Subject: Heavyweight robot for our teaching workshop

Hello,

We run an evening engineering workshop with a lathe, drill press, router, welder and desktop printer, and can order work that these won't do. We would like to build one robot this year, to teach from and to enter in heavyweight bouts.

It should be a radio-controlled, four-wheel combat robot with a wedge front and a central lifting arm. The class limit is 110 kg. To suit our van and bench it must stay within 1,100 mm long, 850 mm wide and 300 mm high with the arm down. It must still drive if it is turned over, and visitors should be able to see the machinery working inside.

A bout lasts three minutes on a flat indoor floor. We want at least 5 m/s and a steady push of 200 N. The front edge must get under a rival that stands 10 mm off the floor. The arm must take one end of a 110 kg rival, so 55 kg at its edge, and raise that edge at least 500 mm in about two seconds. It must not drop the load if the power goes.

Safety matters because students will handle it. One person must be able to cut all power from outside, without tools, whichever way up it lies. Loss of radio must stop everything. We also need to pin the arm mechanically, both down and fully raised, when we carry or work on the robot.

We have about £3,000 for materials and bought parts; our own labour is free. Ordinary parts that we can replace from a catalogue would help us more than special ones.

Could you send us a design and say plainly where it falls short?

Regards,
The workshop committee

---

**What a bout asks of it**

The arm sets the hardest load. With the edge 645 mm from the pivot, 55 kg needs 55 × 9.81 × 0.645 = 348 N m when the edge is level with the pivot. About 10 kg of arm, centred 0.3 m ahead of the pivot, adds 30 N m. The lift therefore needs 378 N m. The 200 N push needs 25 N m at 254 mm wheels.

**Decisions**

1. **Wheels taller than the body.** From the lowest bolt head to the highest roof screw the robot measures 198 mm. A 200 mm tyre would leave 2 mm to share between both sides. I use 254 × 78 mm puncture-proof sack-truck wheels, which leave 13 mm below and 44 mm above. They are cheap catalogue parts.

2. **Four separate drives.** Two motors with chains to the other wheels would save money, but two 8.2 N m drives give only 16.4 N m. Four 24 V, 450 W scooter motors with 6:1 gearboxes give 4 × 8.2 / 0.127 = 258 N. At 22.2 V they turn the wheels at 462 rpm, or 6.1 m/s. The £3,000 aim decides for these brushed units over special motors and gearboxes. Each wheel overhangs its gearbox on a 17 mm shaft. A turned C45 hub takes the torque through a 5 mm key and carries the rim on four M8 bolts.

3. **A wooden floor, with steel where the chain pulls.** A 900 × 700 mm floor in 6.35 mm steel would weigh about 27 kg after its wheel slots; 12 mm plywood weighs about 4.5 kg. Plywood also suits the workshop's router. A steel sole plate beneath it joins the lifter motor's mounting to the arm's bearing walls, so the first chain's 2.3 kN does not have to run along the wood.

4. **Two chain stages for the arm.** A wheelchair motor with a worm box gives 37 N m, so it needs a further ratio of at least 10.2. One 08B stage of 11.6:1 would need a wheel about 517 mm across, in a body 160 mm high. Two stages fit: 12 to 45 teeth, then 11 to 34, or 11.6:1 in all. After about 4% of chain losses the arm gets a rated 410 N m, and it turns at 55°/s.

5. **A final chain at each cheek.** One final chain would carry 7 kN when the drive slips. Two carry 240 / 0.0688 = 3.5 kN each and drive both sides of the arm. A friction limiter slips at 160 N m on the countershaft, about 480 N m at the arm, so a blow does not go straight into the worm box.

6. **A hard 20 mm countershaft.** All three chains pull it toward the tail. The bending moment at the limiter is about 315 N m, so 32M/πd³ gives 400 MPa before the keyways' effect. I use 42CrMo4, hardened and tempered, which yields at about 750 MPa. Its fatigue strength at the keyways isn't shown yet; if that sum fails, the shaft must be thicker. Its bearing blocks slide in slots to tension the final chains.

7. **The arm as a welded frame with bolted skins.** Two 6.35 mm wear-steel cheeks are joined by six S355 ties. The cheeks pass 3 mm above the front motors, which limits their beams to 43 mm deep. The front and top panels are wear steel. The tail panel, which does not meet the rival first, is aluminium.

8. **A flatter lip below the wedge.** The face slopes at 44°. Continued straight to the floor it would be a steep edge, so I fold the last 43 mm to 10°. Its underside ends 3 mm above the floor, and its 1.5 mm edge tops out below 5 mm.

9. **Bearing walls that serve either side.** The pivot lies midway between floor and roof, so one folded aluminium bulkhead pattern serves left and right. Rubber bushes on these walls meet hooks on the cheeks at 62°, beyond the controlled 60° travel.

10. **An open steel frame with clear faces.** Closed steel sides would hide the machinery. I weld a frame from 6.35 mm S355 and screw 6 mm polycarbonate to it.

11. **One link for all power.** A six-cell, 10 Ah pack feeds a 175 A fuse, then a removable link, then both controllers. The link is reached through the rear pane. Two drive motors share each 60 A channel, at 25 A rated each. The lifter has its own controller with a 40 A fuse. No cable crosses a moving joint; two main leads cross behind the arm, tied to the rear motors. The pack has no protection board, so I include a balance charger and a fireproof box, and it is charged there, out of the robot.

12. **Holding and pinning the arm.** The worm motor's spring brake closes without power. Its 2.2 N m becomes 2.2 × 26 × 11.6 = 663 N m at the arm, so the limiter sets the hold at about 480 N m. A 15.9 mm bar pins the left cheek at 0° or 60° and comes out for a bout.

13. **Steel round the battery.** Polycarbonate alone would leave the pack open to a weapon, and a tyre runs only 5 mm from its cover, so no plate fits close beside it. Instead the side frames' sills rise to 93 mm above the plywood for 180 mm beside the pack, on both sides as one pattern serves both. The sole plate reaches under the pack, and a 5 mm wear-steel shield is taped under the right lid. A blow from above presses the shield's inner edge onto the bulkhead. All this adds 2.6 kg.

**Who makes what**

- Router: plywood floor, polycarbonate panes and battery tray liner.
- Laser cutting, ordered in: frame, arm plates, sole plate, lid shield, bulkheads, motor plate, electrical sheet parts, silicone flap and foam pads. Folds follow where needed; threads in welded parts are cut after welding.
- Lathe: wheel hubs, arm hubs, shafts, locking bar and HDPE skids. Hub keyways are broached; shaft keyways are milled.
- Saw and drill: chain-adjusting blocks.
- Printer: PETG sensor post, lock guide and electronics carrier.
- Bought: motors, wheels, chains, sprockets, limiter, bearing blocks, controllers, battery, balance charger, fireproof box and connectors.

**Putting it together**

1. Fit tee nuts and skids to the floor. Lower in the four drives with their wheels and bolt them down.
2. Fit the controllers, jack block and sole plate.
3. Pass the pivot shaft through both loose hubs, then screw the cheeks to them. Add the countershaft, bulkheads and final chains, and bolt in the unit.
4. Fit the lifter motor and first chain. Set the chains, then the angle sensor.
5. Fit the battery and wiring, then lower the welded frame over everything.
6. Tape the shield under the right lid. Add the arm panels, panes and locking bar. Fit the link last.

The right lid comes off alone, by six screws, for the battery and, with a ball-ended key, the fuse. To change a drive, take the lids, the arm's front panel and the frame off first; a front one also needs the arm raised.

**Check against the request**

- One robot: met; no piece needs dedicated tooling.
- Catalogue parts: met for motors, wheels, chains and bearings; the three small sprockets must be ordered with grooved hubs.
- Mass under 110 kg: met by estimate. I reckon with 91 kg, as the drawn parts add up to nearly that, so weigh it.
- Size: met, at about 970 × 731 × 254 mm with the locking bar fitted.
- Speed: met, 6.1 m/s at 22.2 V and 5.5 m/s at 19.8 V.
- Steady push: met, 258 N from the motors; the tyres need a friction coefficient of only 200 / (91 × 9.81) = 0.22.
- Getting under 10 mm: met at the edge, below 5 mm.
- Lifting 55 kg: met on torque, 378 N m needed against about 480 N m where the limiter slips, at 35 A of the controller's 40 A. The 410 N m rating alone leaves only 8%, so weigh the arm and test the limiter's setting.
- Height: met, the edge rises about 605 mm.
- Two-second lift: 1.1 s at full speed; to be timed with its starting and stopping ramps.
- Holding without power: met, about 480 N m against 378 N m.
- Driving inverted: met, with 44 mm of clearance. The lip is then off the floor, so it can't get under a rival.
- Three minutes: met, 10 Ah / 130 A = 4.6 minutes with all five motors at their rating.
- Power cut and radio loss: met by the link, controller failsafes and brake; test both before use. The battery's own cell alarm stays on, and the leads from the pack to the link stay live, so unplug the pack under the right lid before work inside.
- Pinning the arm: met, down and raised; the arm's 30 N m puts 30 / 0.05 = 600 N on the bar, or 3 MPa in shear.
- Visible machinery: met.
- £3,000: missed for now, as it isn't costed. Scooter motors, sack-truck wheels and plywood serve it.

The weak spots are plain. With 91 kg centred about 166 mm behind the front axle, the rear wheels unload at 91 × 166 / 404 = 37 kg on the lip, and the nose then settles 2 mm onto its skids. The panes are windows, not armour against spinning weapons. The drive motors have no individual fuses, and the battery has no protection board. Bolt heads under the sole plate leave only 13 mm of ground clearance, and the skids under the nose only 2 mm.

Three things come next, besides the countershaft's fatigue sum. That sum and the first two hold up the robot's release.

1. A fuse for each drive motor: missed. Each motor's lead needs a slow fuse, sized to carry 25 A and the starting peak but to blow before the lead overheats. A blown one costs that wheel's drive. The rating, a place within reach for four holders and the leads' way to them have still to be worked out, so the model that follows doesn't have them.
2. A battery safe from spinning weapons: missed. Work out how thick a shield such a weapon calls for, as 6.35 mm at the sides and below and 5 mm above may fall short. The shield under the lid also needs a firm rest at its outer edge: only its inner edge has the bulkhead beneath it, so a hard blow could tip it toward the pack. Any more weight comes out of the 19 kg still free.
3. Before ordering, price all parts, the fuses, charger and box included, against the £3,000.

design.py (build123d, millimetres) builds the pieces and their assembly, and ends with product, the parts list, where each made piece names the folder of its shop programs. Its other words: bodies: what moves as one, the first standing still; joins: how the copies of a body hold; joints: a tree, each at 0 in the pose drawn; after: joints that move first; holds_by: the pair that keeps a setting, or hand, or load; stops: copies that meet at the end of a range; couples: gears, screws, belts and cables; followers: pushed along until they touch; rolls: how it runs on the floor; cables: drawn only; order: each copy with the way it comes from, and how far; show: about six seconds of the product at work; comes_out: pulls right out; along: threaded on before the wire is fixed; limbs: a latch, tab or flap that bends as part of its piece; yearly: how many are made in a year; spec: the ratings, loads, sizes and flows of such a product; drives: what moves each axis; tools: tool points with their payload; unit: two parts of one bought reducer or screw. Part 1 of 4:

FILE: design.py
"""A four-wheel heavyweight combat robot with a wedge front and a central lifting arm.

X runs from the nose to the tail, and the robot's left is -Y.
"""
import math

from build123d import *


def polar(radius, angle):
    return radius * math.cos(math.radians(angle)), radius * math.sin(math.radians(angle))


def tan(angle):
    return math.tan(math.radians(angle))


def chain_centres(pitch, links, small, large):
    """Centre distance of two sprockets under a chain of so many links."""
    free = links - (small + large) / 2
    return pitch / 4 * (free + math.sqrt(free**2 - 2 * ((large - small) / math.pi) ** 2))


SIDES = (-1, 1)
PLATE = 6.35  # quarter-inch stock for 6 mm plate
PLAY = 0.2  # round a tab in its notch
CLEAR = {3: 3.2, 5: 5.5, 6: 6.6, 8: 9, 10: 10.5}  # clearance holes
SINK_D = {6: 13.44, 8: 17.92}  # ISO 10642 heads
PITCH = {4: 0.7, 5: 0.8, 6: 1, 8: 1.25, 10: 1.5, 12: 1.75}
END_THREAD, END_PILOT = (8, 15), (6.8, 19)  # the tapped end of a bar: diameter and depth

# Wheels
TYRE_R, TYRE_W, TREAD_DEPTH, TREAD_PITCHES = 127, 78, 3.5, 31
CROWN_R, CROWN_ANGLE, SHOULDER_R, SIDEWALL_R = 52, 27, 28, 68
CROWN_BLOCK = [(5.5, 0.6), (9.5, 3.5), (9.5, 10.5), (2.5, 10.5), (2.5, 12.5), (9.5, 12.5), (9.5, 19.5), (6.5, 23), (3.5, 20.5), (0, 23.5)]
SHOULDER_BLOCK = [(0, -7), (3.5, -10), (7, -10), (10, -5), (8.5, 16)]
SHOULDER_GROOVES = [((111, 35.6), -30), ((105, 38.2), -15)]  # place and lean
RIM_R, RIM_T, RIM_DEPTH, WELL_R, WELL_DEPTH, WELL_LEAN = 62, 2, 31.5, 50, 24, 2
WELL_BEND_R, RIM_BEND_R, RIM_STEP = 6, 3, [(56, 25.5), (57, 30)]  # the pressed step between the well and the flange
RIM_SEAT = [(WELL_R, 0), (WELL_R + WELL_LEAN, WELL_DEPTH), *RIM_STEP, (RIM_R, RIM_DEPTH)]
RIM_BOLT_R, RIM_BOLTS = 33, 4
AXLE_X, AXLE_Z, WHEEL_Y = (339, 704), TYRE_R, 255

# Baseplate
BASE_L, BASE_W, PLY = 900, 700, 12
DECK = AXLE_Z - 90  # top face of the baseplate
SLOT_X, SLOT_L, SLOT_W, SLOT_R = (334, 708), 260, 90, 4
NOSE_NOTCH = 9  # lets the front panel pass
SKID_X, SKID_Y, SKID_D, SKID_CLEAR, SKID_CHAMFER, SKID_POCKET = 45, 140, 50, 2, 6, (17, 13)  # carry the nose when the arm is loaded
SKID_H = DECK - PLY - SKID_CLEAR

# Geared motors; lengths run outward from the face of the brush cap
MOTOR_Y, MOTOR_R, CAN_BORE_R, CAP_T, CAN_END = 70, 53.5, 50, 12, 113
GEAR_MODULE, PINION_TEETH, GEAR_TEETH, GEAR_SHIFT = 1, 12, 72, 0.3
GEAR_CENTRES, GEAR_CLOCK = GEAR_MODULE * (PINION_TEETH + GEAR_TEETH) / 2, 45
GEAR_DX, GEAR_DZ = polar(GEAR_CENTRES, GEAR_CLOCK)
MOTOR_X, MOTOR_Z = [x - GEAR_DX for x in AXLE_X], AXLE_Z - GEAR_DZ
FOOT_L, FOOT_W, FOOT_T, FOOT_AT, FOOT_HOLES, SADDLE_W = 121, 73, 3, 76, (102, 57), 74
VENT_R, VENT_D, TIE_BOLT_R, LEAD_AT, LEAD_SPREAD = 34, 9, 46, 7.5, 5
CASE_END, DRUM_R, DRUM_END, NOSE_R, NOSE_END, EAR_R, EAR_END = 123, 43, 150, 25, 166, 7, 137
CASE_EARS = [(GEAR_CENTRES + x, y) for x, y in (polar(47, a) for a in (40, 125, -125, -40))]
CORE_R, CORE_SPAN, CORE_SLOTS, MAGNET_R, MAGNET_SPAN = 39.3, (48, 98), 16, 40, (43, 103)
COMMUTATOR_R, BRUSH_AT, BRUSH_W, GEAR_SPAN = 16, 23, 8, (125, 139)
OUTPUT_D, OUTPUT_SHOULDER, OUTPUT_THREAD_L, OUTPUT_KEY = 17, 168, 18, (5, 5, 16)  # DIN 6885 key

# Wheel hub; lengths run outward from the face that the rim lies on
HUB_AT = WHEEL_Y - RIM_T - MOTOR_Y
HUB_FLANGE_D, HUB_FLANGE_T, HUB_BOSS_D, HUB_SPIGOT_D, HUB_SPIGOT_L = 82, 8, 30, 36, 5
HUB_BACK = OUTPUT_SHOULDER - HUB_AT
CHAMFER = 0.5

# Body: a welded frame along the edges of a wedge-fronted box
BODY_H, WEDGE, NOSE_X, RAIL, STRIP, SILL, WINDOW_R = 160, 44, 5, 22, 16, 18, 8
PANE, PANE_GAP = 6, 0.3
PANE_SCREW_IN, PANE_HOLE = 14.5, 8  # the panes have room to grow with heat
ROOF_Z, FRAME_Y, TAIL_X = DECK + BODY_H, BASE_W / 2 - PANE, BASE_L - PANE
INNER_Y, CEILING = FRAME_Y - PLATE, ROOF_Z - PLATE
KNUCKLE_X = NOSE_X + BODY_H / tan(WEDGE)
SLOPE_L = math.hypot(KNUCKLE_X - NOSE_X, BODY_H)
MITRE, WEDGE_FOOT = PLATE * tan(WEDGE / 2), PLATE / tan(WEDGE)
TAB, ROOF_TABS, WEDGE_TAB, REAR_TAB = 40, (330, 730), 130, DECK + 80
ARM_SLOT_Y, ARM_SLOT_END = 91, 637
LUG_W, LUG_L, LUG_HOLE, SIDE_LUGS, REAR_LUG_Y = 40, 32, 19, (110, 521, 800), 250
LID_SLOT_L, ROOF_EAR_D, TAIL_LID_SCREW_Y = 236, 28, 70
FLAP, FLAP_X, FLAP_ROOT, FLAP_SCREW_X, FLAP_SQUEEZE = (101, 180, 3), 570, 642, 656, 0.6  # covers the gap that the tail of the arm swings into

# Arm: two panels of wear steel and a lighter one of aluminium, on a welded frame
ARM_W, LIP_BEND_R, LIP_BEVEL, LIP_LAND, PANEL_SEAM, PANEL_GAP = 176, 20, 20, 1.5, 438, 0.3
LIP_DROP, LIP_L, LIP_SLOPE = 38, 43, 10  # the slope runs on past the nose, so that the lip ends 3 above the floor and gets under an opponent
PIVOT_X, PIVOT_Z, LIFT_RANGE, LIFT_STOP = 570, (DECK + CEILING) / 2, 60, 62
ARM_END, TAIL_NOTCH = PIVOT_X + 10, (8, 22)
CHEEK_Y, CHEEK_TIP, CHEEK_TIP_H, CHEEK_H, CHEEK_END, CHEEK_BOSS_R, CHEEK_BOSS = 80, 38, 20, 43, PIVOT_X - 4, 40, (-70, 30)
CHEEK_TABS, CHEEK_TAB = (95, 160), 30  # take a ram's shear off the front panel's screws
STOP_R, STOP_ANGLE, STOP_BUSH, STOP_GAP, HOOK_R, HOOK_END = 78, 155, (10, 22, 20), 2, 82, 229  # bush: bore, outside, length
TIE_W, TIE_TAB, TIE_SCREW_Y = 30, 20, 52
FRONT_TIES, TOP_TIES, TAIL_TIES = (62, 195), (205, 410), (466, 540)
LOCK_D, LOCK_R, LOCK_ANGLE, LOCK_TIP_Y, LOCK_LEAD = 15.875, 50, 130, 63, (8, 15)  # five-eighths bar; length and angle of its lead-in
GROMMET_BORE, GROMMET_WIPER, GROMMET_GROOVE, GROMMET_D, GROMMET_LIP = 16.4, (14, 1.5), 22, 28, 3  # the thin wiper stretches over the bar and holds it in
LOCK_HOLE, LOCK_FREE, LOCK_L = 17, 28, BASE_W / 2 + GROMMET_LIP - LOCK_TIP_Y
GUIDE_BORE, GUIDE_D, GUIDE_L, GUIDE_FUNNEL, GUIDE_SCREWS, GUIDE_EAR, GUIDE_FOOT, GUIDE_TURN = 17.5, 25, 200, (22.5, 10), 38, 14, 6, 54

# Lifter drive
ARM_HUB_D, ARM_HUB_T, ARM_HUB_BOLT_R, ARM_HUB_BOLTS = 80, 18, 29, 8
ARM_HUB_PILOT_D, ARM_HUB_PILOT_L, ARM_HUB_NECK_D = 40, 7, 36
PIVOT_D, COUNTER_D, SHAFT_FIT, SHAFT_HALF, SHAFT_CHAMFER = 25, 20, 0.02, 128, 1
PIVOT_KEY, COUNTER_KEY, LIMITER_KEY, MOTOR_KEY = (8, 7, 36), (6, 6, 36), (6, 6, 56), (5, 5, 32)  # DIN 6885: width, height, length
KEY_DEPTH = {5: 3, 6: 3.5, 8: 4}
BULKHEAD_Y, BULKHEAD_X, BULKHEAD_FLANGE, BULKHEAD_BEND_R = 99, (400, 608), 46, 10
BULKHEAD_BOLTS_X, BULKHEAD_BOLT_Y, SHAFT_HOLE = (416, 504, 592), 121, {25: 40, 20: 32}
ARM_HUB_NECK_L = BULKHEAD_Y - PLAY - (CHEEK_Y - PLATE)
PIVOT_KEYS = [(PIVOT_KEY, s * 73) for s in SIDES]
CLINCH_NUT = dict(shank=10.5, depth=2.2, body=12.7, height=5.5)  # M8
BLOCKS = {25: dict(bolts=76, waist=65, ring=34, length=27), 20: dict(bolts=71.5, waist=61, ring=29, length=25)}  # SBLF205, SBLF204
BLOCK_FLANGE, BLOCK_BODY, BLOCK_EAR_R, BLOCK_SCREW = 11, 18, 10, 3.7
FIRST = dict(pitch=9.525, roller=6.35, inside=5.72, plate=8.2, leaf=1.2, tooth=5.3, rows=(-5.12, 5.12), small=12, large=45, links=78, slack=0)  # ISO 606 06B-2
SECOND = dict(pitch=12.7, roller=8.51, inside=7.75, plate=11.8, leaf=1.5, tooth=7.2, rows=(0,), small=11, large=34, links=42, slack=0.6)  # ISO 606 08B-1, one at each cheek
for stage in (FIRST, SECOND):
    stage["centres"] = chain_centres(stage["pitch"], stage["links"], stage["small"], stage["large"]) - stage["slack"]
    stage["width"] = stage["tooth"] + 2 * stage["rows"][-1]
FIRST_Y, SECOND_Y = 19, CHEEK_Y - PLATE - ARM_HUB_T - SECOND["tooth"] / 2
# The hubs are grooved beside the teeth for the chain's plates: diameter and width
MOTOR_SPROCKET = dict(stage=FIRST, bore=OUTPUT_D, key=MOTOR_KEY, hub=34, length=38, groove=(26, 4), screw=(5, 8))
COUNTER_PINION = dict(stage=SECOND, bore=COUNTER_D, key=COUNTER_KEY, hub=40, length=40, groove=(30, 5), screw=(6, 10))
for sprocket in (MOTOR_SPROCKET, COUNTER_PINION):
    sprocket["middle"] = (sprocket["length"] - sprocket["stage"]["width"]) / 2  # from the middle of the teeth
LIMITER_D, LIMITER_L, LIMITER_FLANGE, LIMITER_BUSH, LIMITER_NUT, LINING = 88, 62, 11.5, 58, (65, 9), 3
LIMITER_BACK = -(FIRST["width"] / 2 + LINING + LIMITER_FLANGE)
SPROCKET_SCREW_Z, LIMITER_SCREW_Z, LIMITER_SCREW, RING_SCREW = -22, LIMITER_BACK + LIMITER_FLANGE / 2, (6, 20), (6, 6)
COUNTER_X = PIVOT_X - SECOND["centres"]
PINION_KEY_Y, LIMITER_KEY_Y = SECOND_Y + COUNTER_PINION["middle"], FIRST_Y - LIMITER_BACK - LIMITER_L / 2
COUNTER_KEYS = [(COUNTER_KEY, -PINION_KEY_Y), (LIMITER_KEY, LIMITER_KEY_Y), (COUNTER_KEY, PINION_KEY_Y)]
COUNTER_TRAVEL = (-5, 1)  # of the counter blocks in their slots
TENSIONER_X, TENSIONER_BAR, TENSIONER_L, TENSIONER_BOLTS, TENSIONER_RISE, TENSIONER_SCREW_L = 511, 15.875, 34, 20, 7, 40
WORM_PAD_H, WORM_CENTRES, WORM_CASE_R, WORM_CASE_W, WORM_FRONT, WORM_RATIO, WORM_PAD, WORM_PAD_HOLES = 41, 40, 38, 52, 27, 26, (70, 52), (54, 38)
LIFTER_R, LIFTER_SPAN, LIFTER_LEADS, BRAKE_R, BRAKE_L = 48, (48, 170), 148, 38, 28
WORM_Y, WORM_Z = -21, DECK + PLATE + WORM_PAD_H
WORM_X = COUNTER_X + math.sqrt(FIRST["centres"] ** 2 - (PIVOT_Z - WORM_Z) ** 2)
MOTOR_PLATE, MOTOR_PLATE_BOLTS, MOTOR_PLATE_TRAVEL = (140, 58), (112, 34), 10
JACK_X, JACK_BAR, JACK_L, JACK_BOLTS, JACK_RISE, JACK_THREAD, JACK_SCREW_L = 588, 25.4, 42, 26, 17, 12, 90
SOLE_W, SOLE_WAIST, SOLE_END, SOLE_END_W, SOLE_GAP = 278, 208, 762, 72, (150, 200)
SENSOR, SENSOR_SCREWS, SENSOR_GAP, MAGNET_HEAD, MAGNET_L, MAGNET_OUT, THIN_NUT = (27, 40, 7), 31, 2, 5.3, 16, 5, 4
POST_Y = -(SHAFT_HALF + MAGNET_OUT + MAGNET_HEAD + SENSOR_GAP + SENSOR[2])
POST_FOOT, POST_T, POST_RIB, POST_HOLES = (44, 30), 8, (6, 50), [(s * 14, -20) for s in SIDES]

# Electrics
VOLTS, BATTERY, BATTERY_AT, BATTERY_POLES, BATTERY_LEADS_Z, CELL_ALARM = 22.2, (160, 54, 65), (497, 175), 16, 54, (40, 25, 11)
TRAY_T, TRAY_BEND_R, TRAY_H, TRAY_END_H, TRAY_NOTCH, TRAY_BOLTS = 1.52, 1.6, 46, 82, (30, 24, 5), (120, 30)  # notch: width, depth, radius
FLOOR_PAD, FLOOR_PADS_X, SIDE_PAD, SIDE_PADS_X, SIDE_PAD_Z, COVER_PAD_T = (30, 54, 6), (-62, 0, 62), (48, 22, 4), (-45, 45), 28, 4
FLOOR_SQUEEZE, SIDE_SQUEEZE, COVER_SQUEEZE, LINER_HOLE = 1.5, 0.3, 1, 11
TRAY_L, TRAY_W = (size + 2 * (SIDE_PAD[2] - SIDE_SQUEEZE + TRAY_T) for size in BATTERY[:2])
TRAY_CORNER = TRAY_T + TRAY_BEND_R + 1  # relief between the walls
BATTERY_Z = TRAY_T + PANE + FLOOR_PAD[2] - FLOOR_SQUEEZE
SHEET, SHEET_BEND_R = 3.04, 3.5  # of the battery cover and the socket stands
COVER_L, COVER_W, COVER_H = TRAY_L - 2 * TRAY_T - 1, TRAY_W + 2 * SHEET + 1, 44
COVER_TOP = BATTERY_Z + BATTERY[2] + COVER_PAD_T - COVER_SQUEEZE + SHEET
SHIELD_L, SHIELD_TOP, SHIELD_Y = 180, DECK + COVER_TOP + 10, 209  # steel beside, below and above the battery, clear of the tyres
LID_SHIELD_Y, LID_SHIELD_T = 116, 5  # leaves room for its tape above the bulkhead
STRAP_W, STRAP_T, STRAP_X, STRAP_SLOT, STRAP_SLOT_Z = 20, 1.5, 32, (24, 4), 9.5
CONTROLLER, CONTROLLER_X, CONTROLLER_BOLTS, MOUNT_H = (89, 72), 268, (70, 84), 10
POLE_PITCH, POLE_Z, POLE_HOLES = 12, (20.5, 30), (9, 7.5)
PLUG, PLUG_TONGUE, PLUG_POLES, PLUG_SCREWS, PLUG_SCREW_X = (63.5, 46.5, 20.6), 23, 21, 21, 24.5  # SB120 connector; its screws stand in line, in the wall between the poles
PLUG_WALL, PLUG_KEY, PLUG_KEY_PLAY, BATTERY_KEY_Y, LINK_KEY_Y = 2.5, (3, 4), 0.5, -5, 5  # each colour of housing has its own key, so the link can't mate with the battery's plug
PLUGS_X, PLUGS_Y, PLUGS_Z = 768, 155, 161  # the middle of each mated pair: the link on the left, the battery's on the right
PLUGS_L = 2 * PLUG[0] - PLUG_TONGUE
STAND_L, STAND_SHIFT, STAND_EAR, STAND_LEG, STAND_FOOT, STAND_BOLTS, STAND_BOLT_Y, PRINT_FOOT = 48, 21.5, 20, 28, 58, 30, 48, 4
STAND_H = PLUGS_Z - PLUG[2] / 2 - DECK
FUSE_AT, FUSE_STUDS, FUSE_BOLTS, FUSE_BASE_H, BARREL_R = (812, 80), 30, 34, 14, 5.5  # MIDI fuse
LINK_HOLE, LINK_HOLE_Z, LINK_LOOP_R = (84, 56), 147, 26
DRIVER, DRIVER_BASE, DRIVER_AT, DRIVER_HOLES, DRIVER_BOSS_H = (96, 64, 22), 2, (160, 34), (88, 56), 6
DRIVER_POLES = [[(40, y + s * 4) for s in SIDES] for y in (12, -12)]  # supply, motor
DRIVER_RADIO, DRIVER_BRAKE, DRIVER_SENSOR = (-16, 25), (14, -25), (-37, -16)
CARRIER, CARRIER_SHIFT, CARRIER_BOLTS = (104, 130), 21, [(x, y) for x in (-40, 40) for y in (-37, 79)]
RECEIVER, RECEIVER_AT, LAMP_AT, LAMP_D, LAMP_TOWER_H, LAMP_FUSE, LAMP_FUSE_AT = (42, 24, 13), (18, 58), (-28, 58), 10, 52, (30, 10, 10), (5, 79)
MAIN_D, LEAD_D, SIGNAL_D, WIRE_D = 8.5, 4.5, 3, 2
TIE_MOUNT_X, LANES = (420, 505, 590), {-1: (-76.5, 14.5, 10.5), 1: (75.5, 10.5, 5.2)}  # middle, width and height of each bundle
MAIN_TIES_X, MAIN_LANE = (450, 520), (-190, 19.5, 9.2)
MOTOR_TIE, MOTOR_TIE_Y, MOTOR_TIE_LEADS = (4.8, 1.2), 92, (70, 80)  # width and thickness; outboard of the arm; angles of the red and black lead on the can
SENSOR_TIES, SENSOR_LANE = [(450, -148), (190, -100)], 3.4


def grid(size, at=(0, 0)):
    """Four points at the corners of a rectangle."""
    return [(at[0] + i * size[0] / 2, at[1] + j * size[1] / 2) for i in SIDES for j in SIDES]


def spaced(first, last, count):
    return [first + (last - first) * k / (count - 1) for k in range(count)]


def on_wedge(along, out=0):
    """X and Z of a point so far up the wedge and so far outside its frame."""
    (x, z), (nx, nz) = polar(along, WEDGE), polar(out, WEDGE + 90)
    return NOSE_X + x + nx, DECK + z + nz


def from_pivot(radius, angle):
    x, z = polar(radius, angle)
    return PIVOT_X + x, PIVOT_Z + z


def either_way_up(places):
    """Holes in a bulkhead's web: the same piece serves on both sides."""
    return [(x, s * (z - PIVOT_Z)) for x, z in places for s in SIDES]


# Hole patterns
FOOT_BOLTS = [p for x in MOTOR_X for s in SIDES for p in grid(FOOT_HOLES, (x, s * (MOTOR_Y + FOOT_AT)))]
BULKHEAD_BOLTS = [(x, s * BULKHEAD_BOLT_Y) for s in SIDES for x in BULKHEAD_BOLTS_X]
MOTOR_PLATE_HOLES = grid(MOTOR_PLATE_BOLTS, (WORM_X, WORM_Y))
JACK_HOLES = [(JACK_X, WORM_Y + s * JACK_BOLTS / 2) for s in SIDES]
LUGS = [(x, s * INNER_Y, -90 * s) for s in SIDES for x in SIDE_LUGS] + [(TAIL_X - PLATE, s * REAR_LUG_Y, 180) for s in SIDES]
LUG_BOLTS = [(x + polar(LUG_HOLE, a)[0], y + polar(LUG_HOLE, a)[1]) for x, y, a in LUGS]
SKIDS = [(SKID_X, s * SKID_Y) for s in SIDES]
STAND_HOLES = [(PLUGS_X - s * (PLUG_SCREW_X + STAND_SHIFT - PLUGS_L / 2) + k * STAND_BOLTS / 2, s * (PLUGS_Y - STAND_BOLT_Y)) for s in SIDES for k in SIDES]
SOCKET_HOLES = [(PLUG_SCREW_X + s * PLUG_SCREWS / 2, 0) for s in SIDES]
SHELF_HOLES = [(s * PLUG_SCREWS / 2 - STAND_SHIFT, 0) for s in SIDES]
TRAY_HOLES = grid(TRAY_BOLTS, BATTERY_AT)
CONTROLLER_HOLES = grid(CONTROLLER_BOLTS, (CONTROLLER_X, 0))
FOOTED_HOLES = [
    *[(FUSE_AT[0], FUSE_AT[1] + s * FUSE_BOLTS / 2) for s in SIDES],
    *[(DRIVER_AT[0] + x, DRIVER_AT[1] + y) for x, y in CARRIER_BOLTS],
    *[(PIVOT_X + x, POST_Y + y) for x, y in POST_HOLES],
]
T_NUT_HOLES = TRAY_HOLES + STAND_HOLES + FOOTED_HOLES + CONTROLLER_HOLES
SOLE_HOLES = BULKHEAD_BOLTS + JACK_HOLES
BASE_HOLES = {CLEAR[6]: FOOT_BOLTS + T_NUT_HOLES, CLEAR[8]: SOLE_HOLES + LUG_BOLTS, 10: SKIDS}
SIDE_SCREWS = [(x, ROOF_Z - PANE_SCREW_IN) for x in spaced(200, TAIL_X - 34, 4)] + [(x, DECK + SILL / 2) for x in spaced(80, TAIL_X - 34, 4)]
REAR_SCREWS = [(y, z) for y in spaced(-300, 300, 4) for z in (DECK + SILL / 2, CEILING - STRIP / 2)]
WEDGE_PANE_Y, WEDGE_PANE_W = (BASE_W / 2 + ARM_SLOT_Y) / 2, BASE_W / 2 - ARM_SLOT_Y
WEDGE_PANE_SCREWS = [(s, y) for s in (WEDGE_FOOT + RAIL / 2, SLOPE_L - MITRE - STRIP / 2) for y in (-102, 102)]
WEDGE_SCREWS = [(s, side * WEDGE_PANE_Y + y) for side in SIDES for s, y in WEDGE_PANE_SCREWS]
ROOF_FRONT = KNUCKLE_X + MITRE
LID_SCREWS = [(x, s * y) for s in SIDES for y in (INNER_Y - STRIP / 2, ARM_SLOT_Y + STRIP / 2 + 1) for x in spaced(ROOF_FRONT + PANE_SCREW_IN, TAIL_X - PANE_SCREW_IN, 3)]
TAIL_LID_SCREWS = [(TAIL_X - PANE_SCREW_IN, s * TAIL_LID_SCREW_Y) for s in SIDES]
FLAP_SCREWS = [(FLAP_SCREW_X, y) for y in spaced(-TAIL_LID_SCREW_Y, TAIL_LID_SCREW_Y, 3)]
PANEL_SCREWS = {ties: [(at, s * TIE_SCREW_Y) for at in ties for s in SIDES] for ties in (FRONT_TIES, TOP_TIES, TAIL_TIES)}
PANEL_SLOTS = [(at, s * (CHEEK_Y - PLATE / 2)) for at in CHEEK_TABS for s in SIDES]
BLOCK_HOLES = {d: [(x, s * BLOCKS[d]["bolts"] / 2) for s in SIDES] for x, d in ((PIVOT_X, PIVOT_D), (COUNTER_X, COUNTER_D))}
COUNTER_SLOTS = [(x + sum(COUNTER_TRAVEL) / 2, y) for x, y in BLOCK_HOLES[COUNTER_D]]
TENSIONER_HOLES = [(TENSIONER_X, s * TENSIONER_BOLTS / 2) for s in SIDES]
(LOCK_X, LOCK_Z), (STOP_X, STOP_Z) = from_pivot(LOCK_R, LOCK_ANGLE), from_pivot(STOP_R, STOP_ANGLE)
GUIDE_HOLES = either_way_up([(LOCK_X + x, LOCK_Z + z) for x, z in (polar(s * GUIDE_SCREWS / 2, GUIDE_TURN) for s in SIDES)])
WEB_HOLES = {CLEAR[6]: TENSIONER_HOLES, CLEAR[8]: BLOCK_HOLES[PIVOT_D], CLEAR[10]: either_way_up([(STOP_X, STOP_Z)]), LOCK_HOLE: either_way_up([(LOCK_X, LOCK_Z)])}


# Sketches that several pieces share
def section(*corners):
    """A closed section in radius and height, to revolve about Z."""
    with BuildSketch(Plane.XZ) as sketch:
        Polygon(*corners, align=None)
    return sketch.sketch


def ring(outer, inner, start, end):
    return section((inner, start), (outer, start), (outer, end), (inner, end))


def tapped_end(face):
    """A blind thread down from an end face, with its pilot hole."""
    (d, depth), (pilot, drilled) = END_THREAD, END_PILOT
    return section((0, face), (d / 2, face), (d / 2, face - depth), (pilot / 2, face - depth), (pilot / 2, face - drilled), (0, face - drilled - pilot / 2 / tan(70)))


def both_halves(half):
    return half + [(-u, v) for u, v in reversed(half) if u]


def gear_outline(teeth, shift, backlash=0.15):
    """A spur gear of 20 degrees, with a tooth on +X."""
    pitch = GEAR_MODULE * teeth / 2
    base, tip, root = polar(pitch, 20)[0], pitch + GEAR_MODULE * (1 + shift), pitch - GEAR_MODULE * (1.25 - shift)
    involute = lambda r: math.tan(math.acos(base / r)) - math.acos(base / r)
    half = lambda r: math.degrees((GEAR_MODULE * (math.pi / 2 + 2 * shift * tan(20)) - backlash) / (2 * pitch) + involute(pitch) - involute(max(r, base)))
    with BuildSketch() as sketch:
        with BuildLine():
            for k in range(teeth):
                a = 360 * k / teeth
                for way in SIDES:
                    ThreePointArc(*[polar(r, a + way * half(r)) for r in (root, (root + tip) / 2, tip)])
                Line(polar(tip, a - half(tip)), polar(tip, a + half(tip)))
                Line(polar(root, a + half(root)), polar(root, a + 360 / teeth - half(root)))
        make_face()
    return sketch.sketch


def pitch_radius(stage, size):
    return stage["pitch"] / (2 * math.sin(math.pi / stage[size]))


def sprocket_outline(stage, size):
    """A roller chain sprocket, with a roller's seat on +X."""
    radius, seat = pitch_radius(stage, size), stage["roller"] / 2 + 0.05
    with BuildSketch() as sketch:
        Circle(radius + 0.3 * stage["roller"])
        with PolarLocations(radius, stage[size]):
            Circle(seat, mode=Mode.SUBTRACT)
            flank = 26 + 180 / stage[size]
            x, y = polar(seat, 90 + flank)
            dx, dy = polar(seat * 2.5, flank)
            Polygon((x, y), (x, -y), (x + dx, -y - dy), (x + dx, y + dy), align=None, mode=Mode.SUBTRACT)
    return sketch.sketch


def keyway_top(d, key):
    """From the axis of a hub to the back of its DIN 6885 keyway."""
    return d / 2 + key[1] - KEY_DEPTH[key[0]] + 0.3


def keyed_bore(d, key):
    """A bore with its keyway on +X."""
    with BuildSketch() as sketch:
        Circle(d / 2)
        Rectangle(keyway_top(d, key), key[0], align=(Align.MIN, Align.CENTER))
    return sketch.sketch


def key_seat(d, key, at):
    """The floor of a key's pocket, on the +X side of a shaft along Z."""
    with BuildSketch(Plane((d / 2 - KEY_DEPTH[key[0]], 0, at), x_dir=(0, 0, 1), z_dir=(1, 0, 0))) as sketch:
        SlotOverall(key[2], key[0])
    return sketch.sketch


def chain_run(stage, seat):
    """Rollers of a chain whose large sprocket is at the origin with a seat at that angle, and whose small one lies on +X.

    Also gives the angle of a seat on the small sprocket."""
    large, small, centres = pitch_radius(stage, "large"), pitch_radius(stage, "small"), stage["centres"]
    leave = math.degrees(math.acos((large - small) / centres))
    on_large, on_small = (360 - 2 * leave) * stage["large"] / 360, 2 * leave * stage["small"] / 360
    span = (stage["links"] - on_large - on_small) / 2
    first = (seat - leave) * stage["large"] / 360 % 1
    a, b = Vector(polar(large, -leave)), Vector(polar(small, -leave)) + Vector(centres, 0)
    rollers = []
    for u in (first + k for k in range(stage["links"])):
        if u < on_large:
            point = Vector(polar(large, leave + u * 360 / stage["large"]))
        elif u < on_large + span:
            point = a + (b - a) * ((u - on_large) / span)
        elif u < on_large + span + on_small:
            small_seat = (u - on_large - span) * 360 / stage["small"] - leave
            point = Vector(polar(small, small_seat)) + Vector(centres, 0)
        else:
            point = b + (a - b) * ((u - on_large - span - on_small) / span)
            point = Vector(point.X, -point.Y)
        rollers.append(point)
    return rollers, small_seat


# Each sprocket is turned so that the rollers sit in its seats; angles are seen from the left
SECOND_ROLLERS, COUNTER_SEAT = chain_run(SECOND, 0)
COUNTER_TURN = 180 + COUNTER_SEAT
FIRST_SLOPE = -math.degrees(math.asin((PIVOT_Z - WORM_Z) / FIRST["centres"]))
FIRST_ROLLERS, WORM_SEAT = chain_run(FIRST, COUNTER_TURN - FIRST_SLOPE)
WORM_TURN = FIRST_SLOPE + WORM_SEAT


# Baseplate and body
def make_baseplate():
    with BuildPart() as part:
        with BuildSketch() as sketch:
            Rectangle(BASE_L, BASE_W, align=(Align.MIN, Align.CENTER))
            Rectangle(2 * NOSE_NOTCH, 2 * ARM_SLOT_Y, mode=Mode.SUBTRACT)
            fillet(sketch.vertices().group_by(Axis.X)[1], SLOT_R)
            with Locations([(x, s * WHEEL_Y) for x in SLOT_X for s in SIDES]):
                RectangleRounded(SLOT_L, SLOT_W, SLOT_R, mode=Mode.SUBTRACT)
            with Locations(MOTOR_PLATE_HOLES):
                SlotCenterToCenter(MOTOR_PLATE_TRAVEL, CLEAR[8], mode=Mode.SUBTRACT)
            for d, places in BASE_HOLES.items():
                with Locations(places):
                    Circle(d / 2, mode=Mode.SUBTRACT)
        extrude(amount=-PLY)
    return part.part


def make_skid():  # stands on its sole
    with BuildPart() as part:
        Cylinder(SKID_D / 2, SKID_H, align=(Align.CENTER, Align.CENTER, Align.MIN))
        chamfer(part.edges().sort_by(Axis.Z)[0], SKID_CHAMFER)
        with Locations(Plane.XY.rotated((180, 0, 0))):
            CounterBoreHole(CLEAR[8] / 2, SKID_POCKET[0] / 2, SKID_POCKET[1])
    return part.part


def side_outline(inset):
    """The body seen from the side, with a blunt nose."""
    toe = on_wedge(WEDGE_FOOT, -inset)
    return [(toe[0], DECK), (TAIL_X - inset, DECK), (TAIL_X - inset, ROOF_Z - inset), (KNUCKLE_X + inset * tan(WEDGE / 2), ROOF_Z - inset), toe]


def make_side_frame():
    with BuildPart() as part:
        with BuildSketch() as sketch:
            Polygon(*side_outline(0), align=None)
            Polygon(
                on_wedge(SILL / polar(1, WEDGE)[1] + RAIL / tan(WEDGE), -RAIL),
                (TAIL_X - RAIL, DECK + SILL),
                (TAIL_X - RAIL, ROOF_Z - RAIL),
                (KNUCKLE_X + RAIL * tan(WEDGE / 2), ROOF_Z - RAIL),
                align=None,
                mode=Mode.SUBTRACT,
            )
            with Locations((BATTERY_AT[0], SHIELD_TOP)):  # shields the battery
                Rectangle(SHIELD_L, SHIELD_TOP - DECK - SILL / 2, align=(Align.CENTER, Align.MAX))
            fillet(sketch.face().inner_wires()[0].vertices(), WINDOW_R)
            with Locations([(x, ROOF_Z) for x in ROOF_TABS] + [Location(on_wedge(WEDGE_TAB), WEDGE), Location((TAIL_X, REAR_TAB), 90)]):
                Rectangle(TAB + 2 * PLAY, 2 * PLATE, mode=Mode.SUBTRACT)
            with Locations(SIDE_SCREWS):
                Circle(6 / 2, mode=Mode.SUBTRACT)
        extrude(amount=PLATE)
    return part.part


def make_roof_frame():
    front, back, edge = ROOF_FRONT + STRIP, TAIL_X - RAIL, INNER_Y - STRIP
    with BuildPart() as part:
        with BuildSketch() as sketch:
            with Locations((ROOF_FRONT, 0)):
                Rectangle(TAIL_X - ROOF_FRONT, 2 * INNER_Y, align=(Align.MIN, Align.CENTER))
            with Locations((front, 0)):
                Rectangle(back - front, 2 * edge, align=(Align.MIN, Align.CENTER), mode=Mode.SUBTRACT)
            with Locations((front, 0)):
                Rectangle(ARM_SLOT_END + 2 * STRIP - front, 2 * (ARM_SLOT_Y + STRIP), align=(Align.MIN, Align.CENTER))
            with Locations([(x, 0) for x in BULKHEAD_BOLTS_X]):
                SlotCenterToCenter(2 * BULKHEAD_BOLT_Y, ROOF_EAR_D, rotation=90)
            fillet([v for v in sketch.face().inner_wires()[0].vertices() if abs(abs(v.Y) - BULKHEAD_BOLT_Y) > 1], WINDOW_R)
            Rectangle(ARM_SLOT_END, 2 * ARM_SLOT_Y, align=(Align.MIN, Align.CENTER), mode=Mode.SUBTRACT)
            fillet([v for v in sketch.vertices() if abs(v.X - ARM_SLOT_END) < 0.01 and abs(v.Y) < ARM_SLOT_Y + 1], 3)
            with Locations([(x, s * INNER_Y) for x in ROOF_TABS for s in SIDES]):
                Rectangle(TAB, 2 * PLATE)
            with Locations(LID_SCREWS + TAIL_LID_SCREWS + FLAP_SCREWS):
                Circle(6 / 2, mode=Mode.SUBTRACT)
        extrude(amount=-PLATE)
        with Locations(BULKHEAD_BOLTS):
            CounterSinkHole(CLEAR[8] / 2, SINK_D[8] / 2, counter_sink_angle=90)
    return part.part


def make_wedge_frame():
    top, inside = SLOPE_L - MITRE, WEDGE_FOOT + RAIL
    with BuildPart() as part:
        with BuildSketch() as sketch:
            with Locations((WEDGE_FOOT, 0)):
                Rectangle(top - WEDGE_FOOT, 2 * INNER_Y, align=(Align.MIN, Align.CENTER))
            with Locations((inside, 0)):
                Rectangle(top, 2 * ARM_SLOT_Y, align=(Align.MIN, Align.CENTER), mode=Mode.SUBTRACT)
            fillet([v for v in sketch.vertices() if abs(v.X - inside) < 0.01], 3)
            with Locations([(inside, s * (INNER_Y + ARM_SLOT_Y) / 2) for s in SIDES]):
                RectangleRounded(top - STRIP - inside, INNER_Y - ARM_SLOT_Y - 2 * STRIP, WINDOW_R, align=(Align.MIN, Align.CENTER), mode=Mode.SUBTRACT)
            with Locations([(WEDGE_TAB, s * INNER_Y) for s in SIDES]):
                Rectangle(TAB, 2 * PLATE)
            with Locations(WEDGE_SCREWS):
                Circle(6 / 2, mode=Mode.SUBTRACT)
        extrude(amount=-PLATE)
    return part.part


def make_rear_frame():
    with BuildPart() as part:
        with BuildSketch():
            with Locations((0, DECK)):
                Rectangle(2 * INNER_Y, CEILING - DECK, align=(Align.CENTER, Align.MIN))
            with Locations((0, DECK + SILL)):
                RectangleRounded(2 * (INNER_Y - STRIP), CEILING - STRIP - DECK - SILL, WINDOW_R, align=(Align.CENTER, Align.MIN), mode=Mode.SUBTRACT)
            with Locations([(s * INNER_Y, REAR_TAB) for s in SIDES]):
                Rectangle(2 * PLATE, TAB)
            with Locations(REAR_SCREWS):
                Circle(6 / 2, mode=Mode.SUBTRACT)
        extrude(amount=-PLATE)
    return part.part


def make_floor_lug():
    with BuildPart() as part:
        with BuildSketch() as sketch:
            Rectangle(LUG_L, LUG_W, align=(Align.MIN, Align.CENTER))
            fillet(sketch.vertices().group_by(Axis.X)[-1], 10)
            with Locations((LUG_HOLE, 0)):
                Circle(8 / 2, mode=Mode.SUBTRACT)
        extrude(amount=PLATE)
    return part.part


def make_right_pane():
    with BuildPart() as part:
        with BuildSketch():
            Polygon(*side_outline(PANE_GAP), align=None)
            with Locations(SIDE_SCREWS):
                Circle(PANE_HOLE / 2, mode=Mode.SUBTRACT)
        extrude(amount=PANE)
    return part.part


def make_left_pane():
    pane = make_right_pane()
    with BuildPart() as part:
        add(pane)
        with Locations((LOCK_X, LOCK_Z)):
            Hole(GROMMET_GROOVE / 2)
    return part.part


def make_rear_pane():
    with BuildPart() as part:
        with BuildSketch():
            with Locations((0, DECK)):
                Rectangle(BASE_W, BODY_H - PANE_GAP, align=(Align.CENTER, Align.MIN))
            with Locations((-PLUGS_Y, LINK_HOLE_Z)):
                RectangleRounded(*LINK_HOLE, WINDOW_R, mode=Mode.SUBTRACT)
            with Locations(REAR_SCREWS):
                Circle(PANE_HOLE / 2, mode=Mode.SUBTRACT)
        extrude(amount=PANE)
    return part.part


def make_wedge_pane():
    with BuildPart() as part:
        with BuildSketch():
            with Locations((PANE_GAP, 0)):
                Rectangle(SLOPE_L - 2 * PANE_GAP, WEDGE_PANE_W, align=(Align.MIN, Align.CENTER))
            with Locations(WEDGE_PANE_SCREWS):
                Circle(PANE_HOLE / 2, mode=Mode.SUBTRACT)
        extrude(amount=PANE)
    return part.part


def make_lid():
    """The right one comes off by itself for the battery, its plug and the fuse; turned over, it is the left one."""
    with BuildPart() as part:
        with BuildSketch():
            with Locations((KNUCKLE_X, ARM_SLOT_Y)):
                Rectangle(BASE_L - KNUCKLE_X, BASE_W / 2 - ARM_SLOT_Y, align=(Align.MIN, Align.MIN))
            with Locations([(x, WHEEL_Y) for x in AXLE_X]):
                RectangleRounded(LID_SLOT_L, SLOT_W, 2 * WINDOW_R, mode=Mode.SUBTRACT)
            with Locations([(x, y) for x, y in LID_SCREWS if y > 0]):
                Circle(PANE_HOLE / 2, mode=Mode.SUBTRACT)
        extrude(amount=PANE)
    return part.part


def make_lid_shield():
    """Taped under the right lid, over the battery; a blow presses its inner edge onto the bulkhead."""
    with BuildPart() as part:
        with BuildSketch():
            with Locations((BATTERY_AT[0], SHIELD_Y)):
                Rectangle(SHIELD_L, SHIELD_Y - LID_SHIELD_Y, align=(Align.CENTER, Align.MAX))
            with Locations([(x, 0) for x in BULKHEAD_BOLTS_X]):
                SlotCenterToCenter(2 * BULKHEAD_BOLT_Y, ROOF_EAR_D + 4, rotation=90, mode=Mode.SUBTRACT)
        extrude(amount=-LID_SHIELD_T)
    return part.part


def make_tail_lid():
    with BuildPart() as part:
        with BuildSketch():
            with Locations((BASE_L, 0)):
                Rectangle(BASE_L - ARM_SLOT_END - 2, 2 * (ARM_SLOT_Y - PANEL_GAP), align=(Align.MAX, Align.CENTER))
            with Locations(TAIL_LID_SCREWS + FLAP_SCREWS):
                Circle(PANE_HOLE / 2, mode=Mode.SUBTRACT)
        extrude(amount=PANE)
    return part.part


def make_flap():
    with BuildPart() as part:
        with BuildSketch():
            with Locations((FLAP_X, 0)):
                RectangleRounded(*FLAP[:2], WINDOW_R, align=(Align.MIN, Align.CENTER))
            with Locations(FLAP_SCREWS):
                Circle(CLEAR[6] / 2, mode=Mode.SUBTRACT)
        extrude(amount=FLAP[2])
    return part.part


# Wheel
def tread_skin():
    """A sector of the shell that the tops of the tread blocks lie in."""
    centre = TYRE_R - TREAD_DEPTH - CROWN_R
    r, z = polar(CROWN_R + TREAD_DEPTH, CROWN_ANGLE)
    with BuildPart() as part:
        with BuildSketch(Plane.XZ.rotated((0, 0, -15))):
            with BuildLine():
                ThreePointArc((centre + r, -z), (TYRE_R, 0), (centre + r, z))
                for s in SIDES:
                    RadiusArc((centre + r, s * z), (99, s * (TYRE_W / 2 + 0.2)), -s * (SHOULDER_R + 1))
                    Polyline((99, s * (TYRE_W / 2 + 0.2)), (99, s * 30), (112, 0))
            make_face()
            with Locations([Location(*groove) for groove in SHOULDER_GROOVES]):
                Rectangle(1.6, 2.4, mode=Mode.SUBTRACT)
        revolve(axis=Axis.Z, revolution_arc=30)
    return part.part


def tread_block(plane, half):
    skin = tread_skin()
    with BuildPart() as part:
        with BuildSketch(plane):
            Polygon(*both_halves(half), align=None)
        extrude(amount=10, both=True)
        add(skin, mode=Mode.INTERSECT)
    return part.part


def make_tyre():
    blocks = [
        tread_block(Plane.YZ.offset(TYRE_R - 7), CROWN_BLOCK),
        tread_block(Plane((112, 0, 33), x_dir=(0, 1, 0), z_dir=(3, 0, 4)), SHOULDER_BLOCK),
    ]
    centre = TYRE_R - TREAD_DEPTH - CROWN_R
    (r, z), (dr, dz) = polar(CROWN_R, CROWN_ANGLE), polar(SHOULDER_R, CROWN_ANGLE)
    widest = (centre + r - dr, z - dz + SHOULDER_R)
    with BuildPart() as part:
        with BuildSketch(Plane.XZ):
            with BuildLine():
                ThreePointArc((centre + r, -z), (centre + CROWN_R, 0), (centre + r, z))
                for s in SIDES:
                    RadiusArc((centre + r, s * z), (widest[0], s * widest[1]), -s * SHOULDER_R)
                    RadiusArc((widest[0], s * widest[1]), (RIM_R, s * RIM_DEPTH), -s * SIDEWALL_R)
                    FilletPolyline(*[(u, s * v) for u, v in RIM_SEAT], radius=RIM_BEND_R)
            make_face()
        revolve(axis=Axis.Z)
        add([Rot(0, 0, 360 / TREAD_PITCHES * (k + row / 2 + 0.25)) * Rot(180 * row, 0, 0) * block for k in range(TREAD_PITCHES) for row in (0, 1) for block in blocks])
    return part.part


def make_rim_half():
    bore = HUB_SPIGOT_D / 2 + 0.1
    with BuildPart() as part:
        with BuildSketch(Plane.XZ):
            with BuildLine():
                FilletPolyline((bore, 0), *RIM_SEAT, radius=[WELL_BEND_R] + 3 * [RIM_BEND_R])
                offset(amount=RIM_T, side=Side.LEFT, kind=Kind.ARC)
            make_face()
        revolve(axis=Axis.Z)
        with PolarLocations(RIM_BOLT_R, RIM_BOLTS):
            Hole(CLEAR[8] / 2)
    return part.part


def hub_section():
    bore, boss, flange, spigot, c = OUTPUT_D / 2, HUB_BOSS_D / 2, HUB_FLANGE_D / 2, HUB_SPIGOT_D / 2, CHAMFER
    back, front = HUB_BACK, HUB_SPIGOT_L
    return [
        (bore + c, front), (spigot - c, front), (spigot, front - c), (spigot, 0), (flange - c, 0), (flange, -c), (flange, c - HUB_FLANGE_T),
        (flange - c, -HUB_FLANGE_T), (boss, -HUB_FLANGE_T), (boss, back + c), (boss - c, back), (bore + c, back), (bore, back + c), (bore, front - c),
    ]


def make_wheel_hub():
    with BuildPart() as part:
        revolve(section(*hub_section()), Axis.Z)
        extrude(keyed_bore(OUTPUT_D, OUTPUT_KEY), HUB_FLANGE_D, both=True, mode=Mode.SUBTRACT)
        with PolarLocations(RIM_BOLT_R, RIM_BOLTS):
            Hole(CLEAR[8] / 2)
    return part.part


# Geared motor, bought as one unit
def make_motor_can():
    sole = DECK - MOTOR_Z
    with BuildPart() as part:
        with BuildSketch(Plane.XY.offset(FOOT_AT)) as foot:
            with Locations((0, sole)):
                Rectangle(FOOT_L, FOOT_T, align=(Align.CENTER, Align.MIN))
                Rectangle(SADDLE_W, -sole, align=(Align.CENTER, Align.MIN))
                Rectangle(SADDLE_W - 2 * FOOT_T, -sole, align=(Align.CENTER, Align.MIN), mode=Mode.SUBTRACT)
            Circle(MOTOR_R - 1, mode=Mode.SUBTRACT)
            fillet([v for v in foot.vertices() if abs(abs(v.X) - SADDLE_W / 2) < 0.01 and v.Y < sole + 2 * FOOT_T], FOOT_T)
        extrude(amount=FOOT_W / 2, both=True)
        fillet([e for e in part.edges().filter_by(Axis.Y) if abs(e.center().X) > FOOT_L / 2 - 1], 5)
        with BuildSketch(Plane.XZ.offset(-sole)):
            with Locations(grid(FOOT_HOLES, (0, FOOT_AT))):
                Circle(CLEAR[6] / 2)
        extrude(amount=-FOOT_T, mode=Mode.SUBTRACT)
        revolve(ring(MOTOR_R, CAN_BORE_R, CAP_T, CAN_END), Axis.Z)
    return part.part


def make_brush_cap():
    with BuildPart() as part:
        revolve(section((0, 0), (MOTOR_R - 1.5, 0), (MOTOR_R, 1.5), (MOTOR_R, CAP_T), (CAN_BORE_R, CAP_T), (CAN_BORE_R, 15), (42, 15), (42, 4), (19, 4), (19, 13), (15, 13), (15, 4), (12, 4), (12, 3), (0, 3)), Axis.Z)
        with PolarLocations(VENT_R, 8, start_angle=22.5):
            Hole(VENT_D / 2)
        with PolarLocations(TIE_BOLT_R, 2, start_angle=90):
            Hole(CLEAR[5] / 2)
        with PolarLocations(TIE_BOLT_R, 2):
            Hole(CLEAR[5] / 2, depth=4)
        for s in SIDES:
            with BuildSketch(Plane.YZ.rotated((0, 0, s * LEAD_SPREAD)).offset(VENT_R)):
                with Locations((0, LEAD_AT)):
                    Circle(LEAD_D / 2 + 0.25)
            extrude(amount=MOTOR_R, mode=Mode.SUBTRACT)
    return part.part


def make_brush_plate():
    with BuildPart() as part:
        revolve(ring(CAN_BORE_R, 20, 15, 17), Axis.Z)
        with PolarLocations(TIE_BOLT_R, 2, start_angle=90):
            Hole(CLEAR[5] / 2)
        with PolarLocations(VENT_R, 4):
            Hole(VENT_D / 2)
        with Locations((0, 0, BRUSH_AT)):
            with PolarLocations(32, 4, start_angle=45):
                Box(24, BRUSH_W + 4, BRUSH_W + 4)
            with PolarLocations(30, 4, start_angle=45):
                Box(24, BRUSH_W + 0.1, BRUSH_W + 0.1, mode=Mode.SUBTRACT)
    return part.part


def make_brush():  # with its spring
    with BuildPart() as part:
        Box(32, BRUSH_W, BRUSH_W, align=(Align.MIN, Align.CENTER, Align.CENTER))
        Cylinder(COMMUTATOR_R + 0.03, BRUSH_W, mode=Mode.SUBTRACT)
        with BuildSketch(Plane.YZ.offset(32)):
            Circle(3)
            Circle(2.4, mode=Mode.SUBTRACT)
        extrude(amount=10)
    return part.part


def make_magnet_set():  # four ferrite arcs between spring dividers
    with BuildPart() as part:
        with BuildSketch(Plane.XY.offset(MAGNET_SPAN[0])):
            Circle(CAN_BORE_R)
            Circle(MAGNET_R, mode=Mode.SUBTRACT)
            with PolarLocations(CAN_BORE_R - 11.2, 4):
                Rectangle(20, 14, mode=Mode.SUBTRACT)
        extrude(amount=MAGNET_SPAN[1] - MAGNET_SPAN[0])
    return part.part


def make_tie_bolt():  # with its captive washer
    with BuildPart() as part:
        revolve(section(*shank(5, CASE_END - 3), (2.5, 0), (5, 0), (5, 1.2), (0, 1.2)), Axis.Z)
        extrude(hexagon(HEXAGON[5][0], 1.2), HEXAGON[5][1])
    return part.part


def make_armature_shaft():  # with the pinion cut on it
    with BuildPart() as part:
        revolve(section((0, 4), (5, 4), (5, 13), (7.5, 13), (7.5, CASE_END + 1), (0, CASE_END + 1)), Axis.Z)
        extrude(Pos(0, 0, CASE_END + 1) * gear_outline(PINION_TEETH, GEAR_SHIFT), GEAR_SPAN[1] - CASE_END)
    return part.part


def winding_slots(start):
    with BuildSketch(Plane.XY.offset(start)) as sketch:
        with PolarLocations(0, CORE_SLOTS):
            Polygon((19, -1.5), (35, -4.5), (35, 4.5), (19, 1.5), align=None)
    return sketch.sketch


def make_armature_core():
    start, end = CORE_SPAN
    with BuildPart() as part:
        with BuildSketch(Plane.XY.offset(start)):
            Circle(CORE_R)
            Circle(7.5, mode=Mode.SUBTRACT)
            with PolarLocations(CORE_R - 2, CORE_SLOTS):
                Rectangle(6, 2.5, mode=Mode.SUBTRACT)
        extrude(amount=end - start)
        extrude(winding_slots(start), end - start, mode=Mode.SUBTRACT)
    return part.part


def make_winding():
    start, end = CORE_SPAN
    with BuildPart() as part:
        for face, way in ((start, -1), (end, 1)):
            with BuildSketch(Plane.XZ) as head:
                with Locations((25, face + way * 5.25)):
                    Rectangle(22, 10.5)
                fillet(head.vertices().group_by(Axis.Y)[min(0, -way)], 8)
            revolve(axis=Axis.Z)
        extrude(winding_slots(start), end - start)
    return part.part


def make_commutator():
    with BuildPart() as part:
        revolve(section((7.5, 16), (COMMUTATOR_R, 16), (COMMUTATOR_R, 32), (24, 32), (24, CORE_SPAN[0] - 10.5), (7.5, CORE_SPAN[0] - 10.5)), Axis.Z)
        with PolarLocations(COMMUTATOR_R + 4, CORE_SLOTS, start_angle=180 / CORE_SLOTS):
            Box(10, 0.8, 2 * CORE_SPAN[0], mode=Mode.SUBTRACT)
    return part.part

def make_gear_case():
    with BuildPart() as part:
        with BuildSketch(Plane.XY.offset(CAN_END)):
            Circle(MOTOR_R)
            with Locations((GEAR_CENTRES, 0)):
                Circle(DRUM_R)
            with Locations(CASE_EARS):
                Circle(EAR_R)
            with PolarLocations(MOTOR_R - 3, 2, start_angle=90):
                Circle(EAR_R - 1)
        extrude(amount=CASE_END - CAN_END)
        revolve(ring(CAN_BORE_R, 0, CAN_END - 3, CAN_END), Axis.Z)
        revolve(section((0, CAN_END - 3), (17.5, CAN_END - 3), (17.5, CASE_END - 2), (8, CASE_END - 2), (8, CASE_END), (0, CASE_END)), Axis.Z, mode=Mode.SUBTRACT)
        with Locations((GEAR_CENTRES, 0, CASE_END)):
            Hole(14, depth=8)
        with Locations(CASE_EARS + [polar(TIE_BOLT_R, s * 90) for s in SIDES]):
            Hole(5 / 2)
    return part.part


def make_gear_cover():
    output = Axis((GEAR_CENTRES, 0, 0), (0, 0, 1))
    with BuildPart() as part:
        with BuildSketch(Plane.XZ) as drum:
            with Locations((GEAR_CENTRES, 0)):
                Polygon((0, CASE_END), (DRUM_R, CASE_END), (DRUM_R - 1, DRUM_END), (NOSE_R + 1, DRUM_END), (NOSE_R, NOSE_END), (0, NOSE_END), align=None)
            fillet(drum.vertices().sort_by(Axis.X)[-2], 7)
            fillet(drum.vertices().group_by(Axis.Y)[-1].sort_by(Axis.X)[-1], 2)
        revolve(axis=output)
        with BuildSketch(Plane.XY.offset(CASE_END)):
            Circle(15)
        extrude(amount=GEAR_SPAN[1] + 6 - CASE_END)
        with BuildSketch(Plane.XY.offset(CASE_END)):
            with Locations(CASE_EARS):
                Circle(EAR_R)
        extrude(amount=EAR_END - CASE_END)
        with BuildSketch(Plane.XY.offset(CASE_END)):
            Circle(9)
            with Locations((GEAR_CENTRES, 0)):
                Circle(GEAR_MODULE * GEAR_TEETH / 2 + 2.5)
        extrude(amount=GEAR_SPAN[1] + 3 - CASE_END, mode=Mode.SUBTRACT)
        revolve(Pos(GEAR_CENTRES, 0) * section((0, CASE_END), (21, CASE_END), (21, NOSE_END - 3), (10.1, NOSE_END - 3), (10.1, NOSE_END), (0, NOSE_END)), output, mode=Mode.SUBTRACT)
        with Locations(CASE_EARS):
            Hole(CLEAR[5] / 2)
    return part.part


def make_output_shaft():
    end, r = HUB_AT + HUB_SPIGOT_L, OUTPUT_D / 2
    tip = end + OUTPUT_THREAD_L
    with BuildPart() as part:
        revolve(section((0, CASE_END - 7.5), (6, CASE_END - 7.5), (6, CASE_END + 0.2), (10, CASE_END + 0.2), (10, OUTPUT_SHOULDER), (r - 0.01, OUTPUT_SHOULDER), (r - 0.01, end - 1.5), (r - 0.5, end - 1), (6, end - 1), (6, tip - 1), (5, tip), (0, tip)), Axis.Z)
        extrude(key_seat(OUTPUT_D, OUTPUT_KEY, (OUTPUT_SHOULDER + end - 1) / 2), r, mode=Mode.SUBTRACT)
    return part.part


def make_output_gear():
    start, end = GEAR_SPAN
    with BuildPart() as part:
        extrude(Location((0, 0, start), 180 / GEAR_TEETH) * gear_outline(GEAR_TEETH, -GEAR_SHIFT), end - start)
        revolve(ring(30, 15, start, start + 4), Axis.Z, mode=Mode.SUBTRACT)
        revolve(ring(30, 15, end - 4, end), Axis.Z, mode=Mode.SUBTRACT)
        revolve(ring(10, 0, start, end), Axis.Z, mode=Mode.SUBTRACT)
    return part.part


def ball_bearing(bore, outside, width):  # shielded
    inner, outer = bore / 2 + 0.01, outside / 2
    a, b = inner + (outer - inner) * 0.3, inner + (outer - inner) * 0.7
    with BuildPart() as part:
        revolve(ring(outer, inner, 0, width), Axis.Z)
        for start in (0, width - 0.6):
            revolve(ring(b, a, start, start + 0.6), Axis.Z, mode=Mode.SUBTRACT)
    return part.part


# Arm
def make_arm_cheek():
    """A bay under the beam clears the stop bush, and ends in the hook that meets it."""
    boss = [from_pivot(CHEEK_BOSS_R, angle) for angle in spaced(*CHEEK_BOSS, 3)]
    hook = [from_pivot(HOOK_R, angle) for angle in spaced(STOP_ANGLE, HOOK_END, 3)]
    elbow = (KNUCKLE_X + CHEEK_H * tan(WEDGE / 2) + 4, ROOF_Z - CHEEK_H)
    with BuildPart() as part:
        with BuildSketch() as sketch:
            with BuildLine():
                Polyline(boss[-1], (CHEEK_END, ROOF_Z), (KNUCKLE_X, ROOF_Z), on_wedge(CHEEK_TIP), on_wedge(CHEEK_TIP, -CHEEK_TIP_H), elbow, (STOP_X, elbow[1]), hook[0])
                ThreePointArc(*hook)
                Line(hook[-1], boss[0])
                ThreePointArc(*boss)
            make_face()
            fillet(sketch.vertices().sort_by_distance(elbow)[0], 40)
            with BuildLine(mode=Mode.PRIVATE) as bay:
                CenterArc((PIVOT_X, PIVOT_Z), STOP_R, STOP_ANGLE, LIFT_STOP - math.degrees(STOP_GAP / STOP_R))
            SlotArc(bay.wire(), STOP_BUSH[1] + 2 * STOP_GAP, mode=Mode.SUBTRACT)
            with Locations([Location(on_wedge(s), WEDGE) for s in CHEEK_TABS]):
                Rectangle(CHEEK_TAB, 2 * PLATE)
            with Locations([Location(on_wedge(s), WEDGE) for s in FRONT_TIES] + [(x, ROOF_Z) for x in TOP_TIES + TAIL_TIES]):
                Rectangle(TIE_TAB + 2 * PLAY, 2 * PLATE, mode=Mode.SUBTRACT)
            with Locations([from_pivot(LOCK_R, LOCK_ANGLE + lift) for lift in (0, LIFT_RANGE)]):
                Circle(LOCK_HOLE / 2, mode=Mode.SUBTRACT)
            with Locations((PIVOT_X, PIVOT_Z)):
                Circle(ARM_HUB_NECK_D / 2 + 0.15, mode=Mode.SUBTRACT)
                with PolarLocations(ARM_HUB_BOLT_R, 4):
                    Circle(CLEAR[10] / 2, mode=Mode.SUBTRACT)
        extrude(amount=PLATE)
    return part.part


def make_arm_tie():
    with BuildPart() as part:
        with BuildSketch():
            Rectangle(TIE_W, 2 * (CHEEK_Y - PLATE))
            Rectangle(TIE_TAB, 2 * CHEEK_Y)
            with Locations([(0, s * TIE_SCREW_Y) for s in SIDES]):
                Circle(6 / 2, mode=Mode.SUBTRACT)
        extrude(amount=-PLATE)
    return part.part


def panel_slots():
    with BuildSketch() as sketch:
        with Locations(PANEL_SLOTS):
            Rectangle(CHEEK_TAB + 2 * PLAY, PLATE + 2 * PLAY)
    return sketch.sketch


def make_front_panel():
    """Lies with its slope along X and its underside at z = 0; the origin is at the nose, and the lip is folded up below it."""
    fold = WEDGE - LIP_SLOPE
    x, z = polar(LIP_L, 180 - fold)
    with BuildPart() as part:
        with BuildSketch(Plane.XZ):
            with BuildLine():
                FilletPolyline((x - LIP_DROP, z), (-LIP_DROP, 0), (SLOPE_L - PANEL_GAP, 0), radius=LIP_BEND_R + PLATE)
                offset(amount=PLATE, side=Side.LEFT)
            make_face()
            with Locations(Location((x - LIP_DROP, z), -fold)):
                Polygon((0, LIP_LAND), ((PLATE - LIP_LAND) / tan(LIP_BEVEL), PLATE), (0, PLATE), align=None, mode=Mode.SUBTRACT)
        extrude(amount=ARM_W / 2, both=True)
        extrude(panel_slots(), PLATE, mode=Mode.SUBTRACT)
        with Locations([(x, y, PLATE) for x, y in PANEL_SCREWS[FRONT_TIES]]):
            CounterSinkHole(CLEAR[6] / 2, SINK_D[6] / 2, counter_sink_angle=90)
    return part.part


def roof_panel(start, end, ties):
    with BuildPart() as part:
        with BuildSketch():
            with Locations(((start + end) / 2, 0)):
                RectangleRounded(end - start, ARM_W, 2)
        extrude(amount=PLATE)
        with Locations([(x, y, PLATE) for x, y in PANEL_SCREWS[ties]]):
            CounterSinkHole(CLEAR[6] / 2, SINK_D[6] / 2, counter_sink_angle=90)
    return part.part


def make_top_panel():
    return roof_panel(KNUCKLE_X + PANEL_GAP, PANEL_SEAM - PANEL_GAP, TOP_TIES)


def make_tail_panel():
    panel = roof_panel(PANEL_SEAM + PANEL_GAP, ARM_END, TAIL_TIES)
    with BuildPart() as part:
        add(panel)
        with BuildSketch():
            with Locations([(ARM_END, s * ARM_W / 2) for s in SIDES]):
                RectangleRounded(2 * TAIL_NOTCH[0], 2 * TAIL_NOTCH[1], 3)
        extrude(amount=PLATE, mode=Mode.SUBTRACT)
    return part.part


def arm_hub_section():
    bore, neck, flange, pilot, c = PIVOT_D / 2, ARM_HUB_NECK_D / 2, ARM_HUB_D / 2, ARM_HUB_PILOT_D / 2, CHAMFER
    back, front = -ARM_HUB_T - ARM_HUB_PILOT_L, ARM_HUB_NECK_L
    return [
        (bore + c, front), (neck - 2, front), (neck, front - 2), (neck, 0), (flange - c, 0), (flange, -c), (flange, c - ARM_HUB_T),
        (flange - c, -ARM_HUB_T), (pilot, -ARM_HUB_T), (pilot, back + c), (pilot - c, back), (bore + c, back), (bore, back + c), (bore, front - c),
    ]
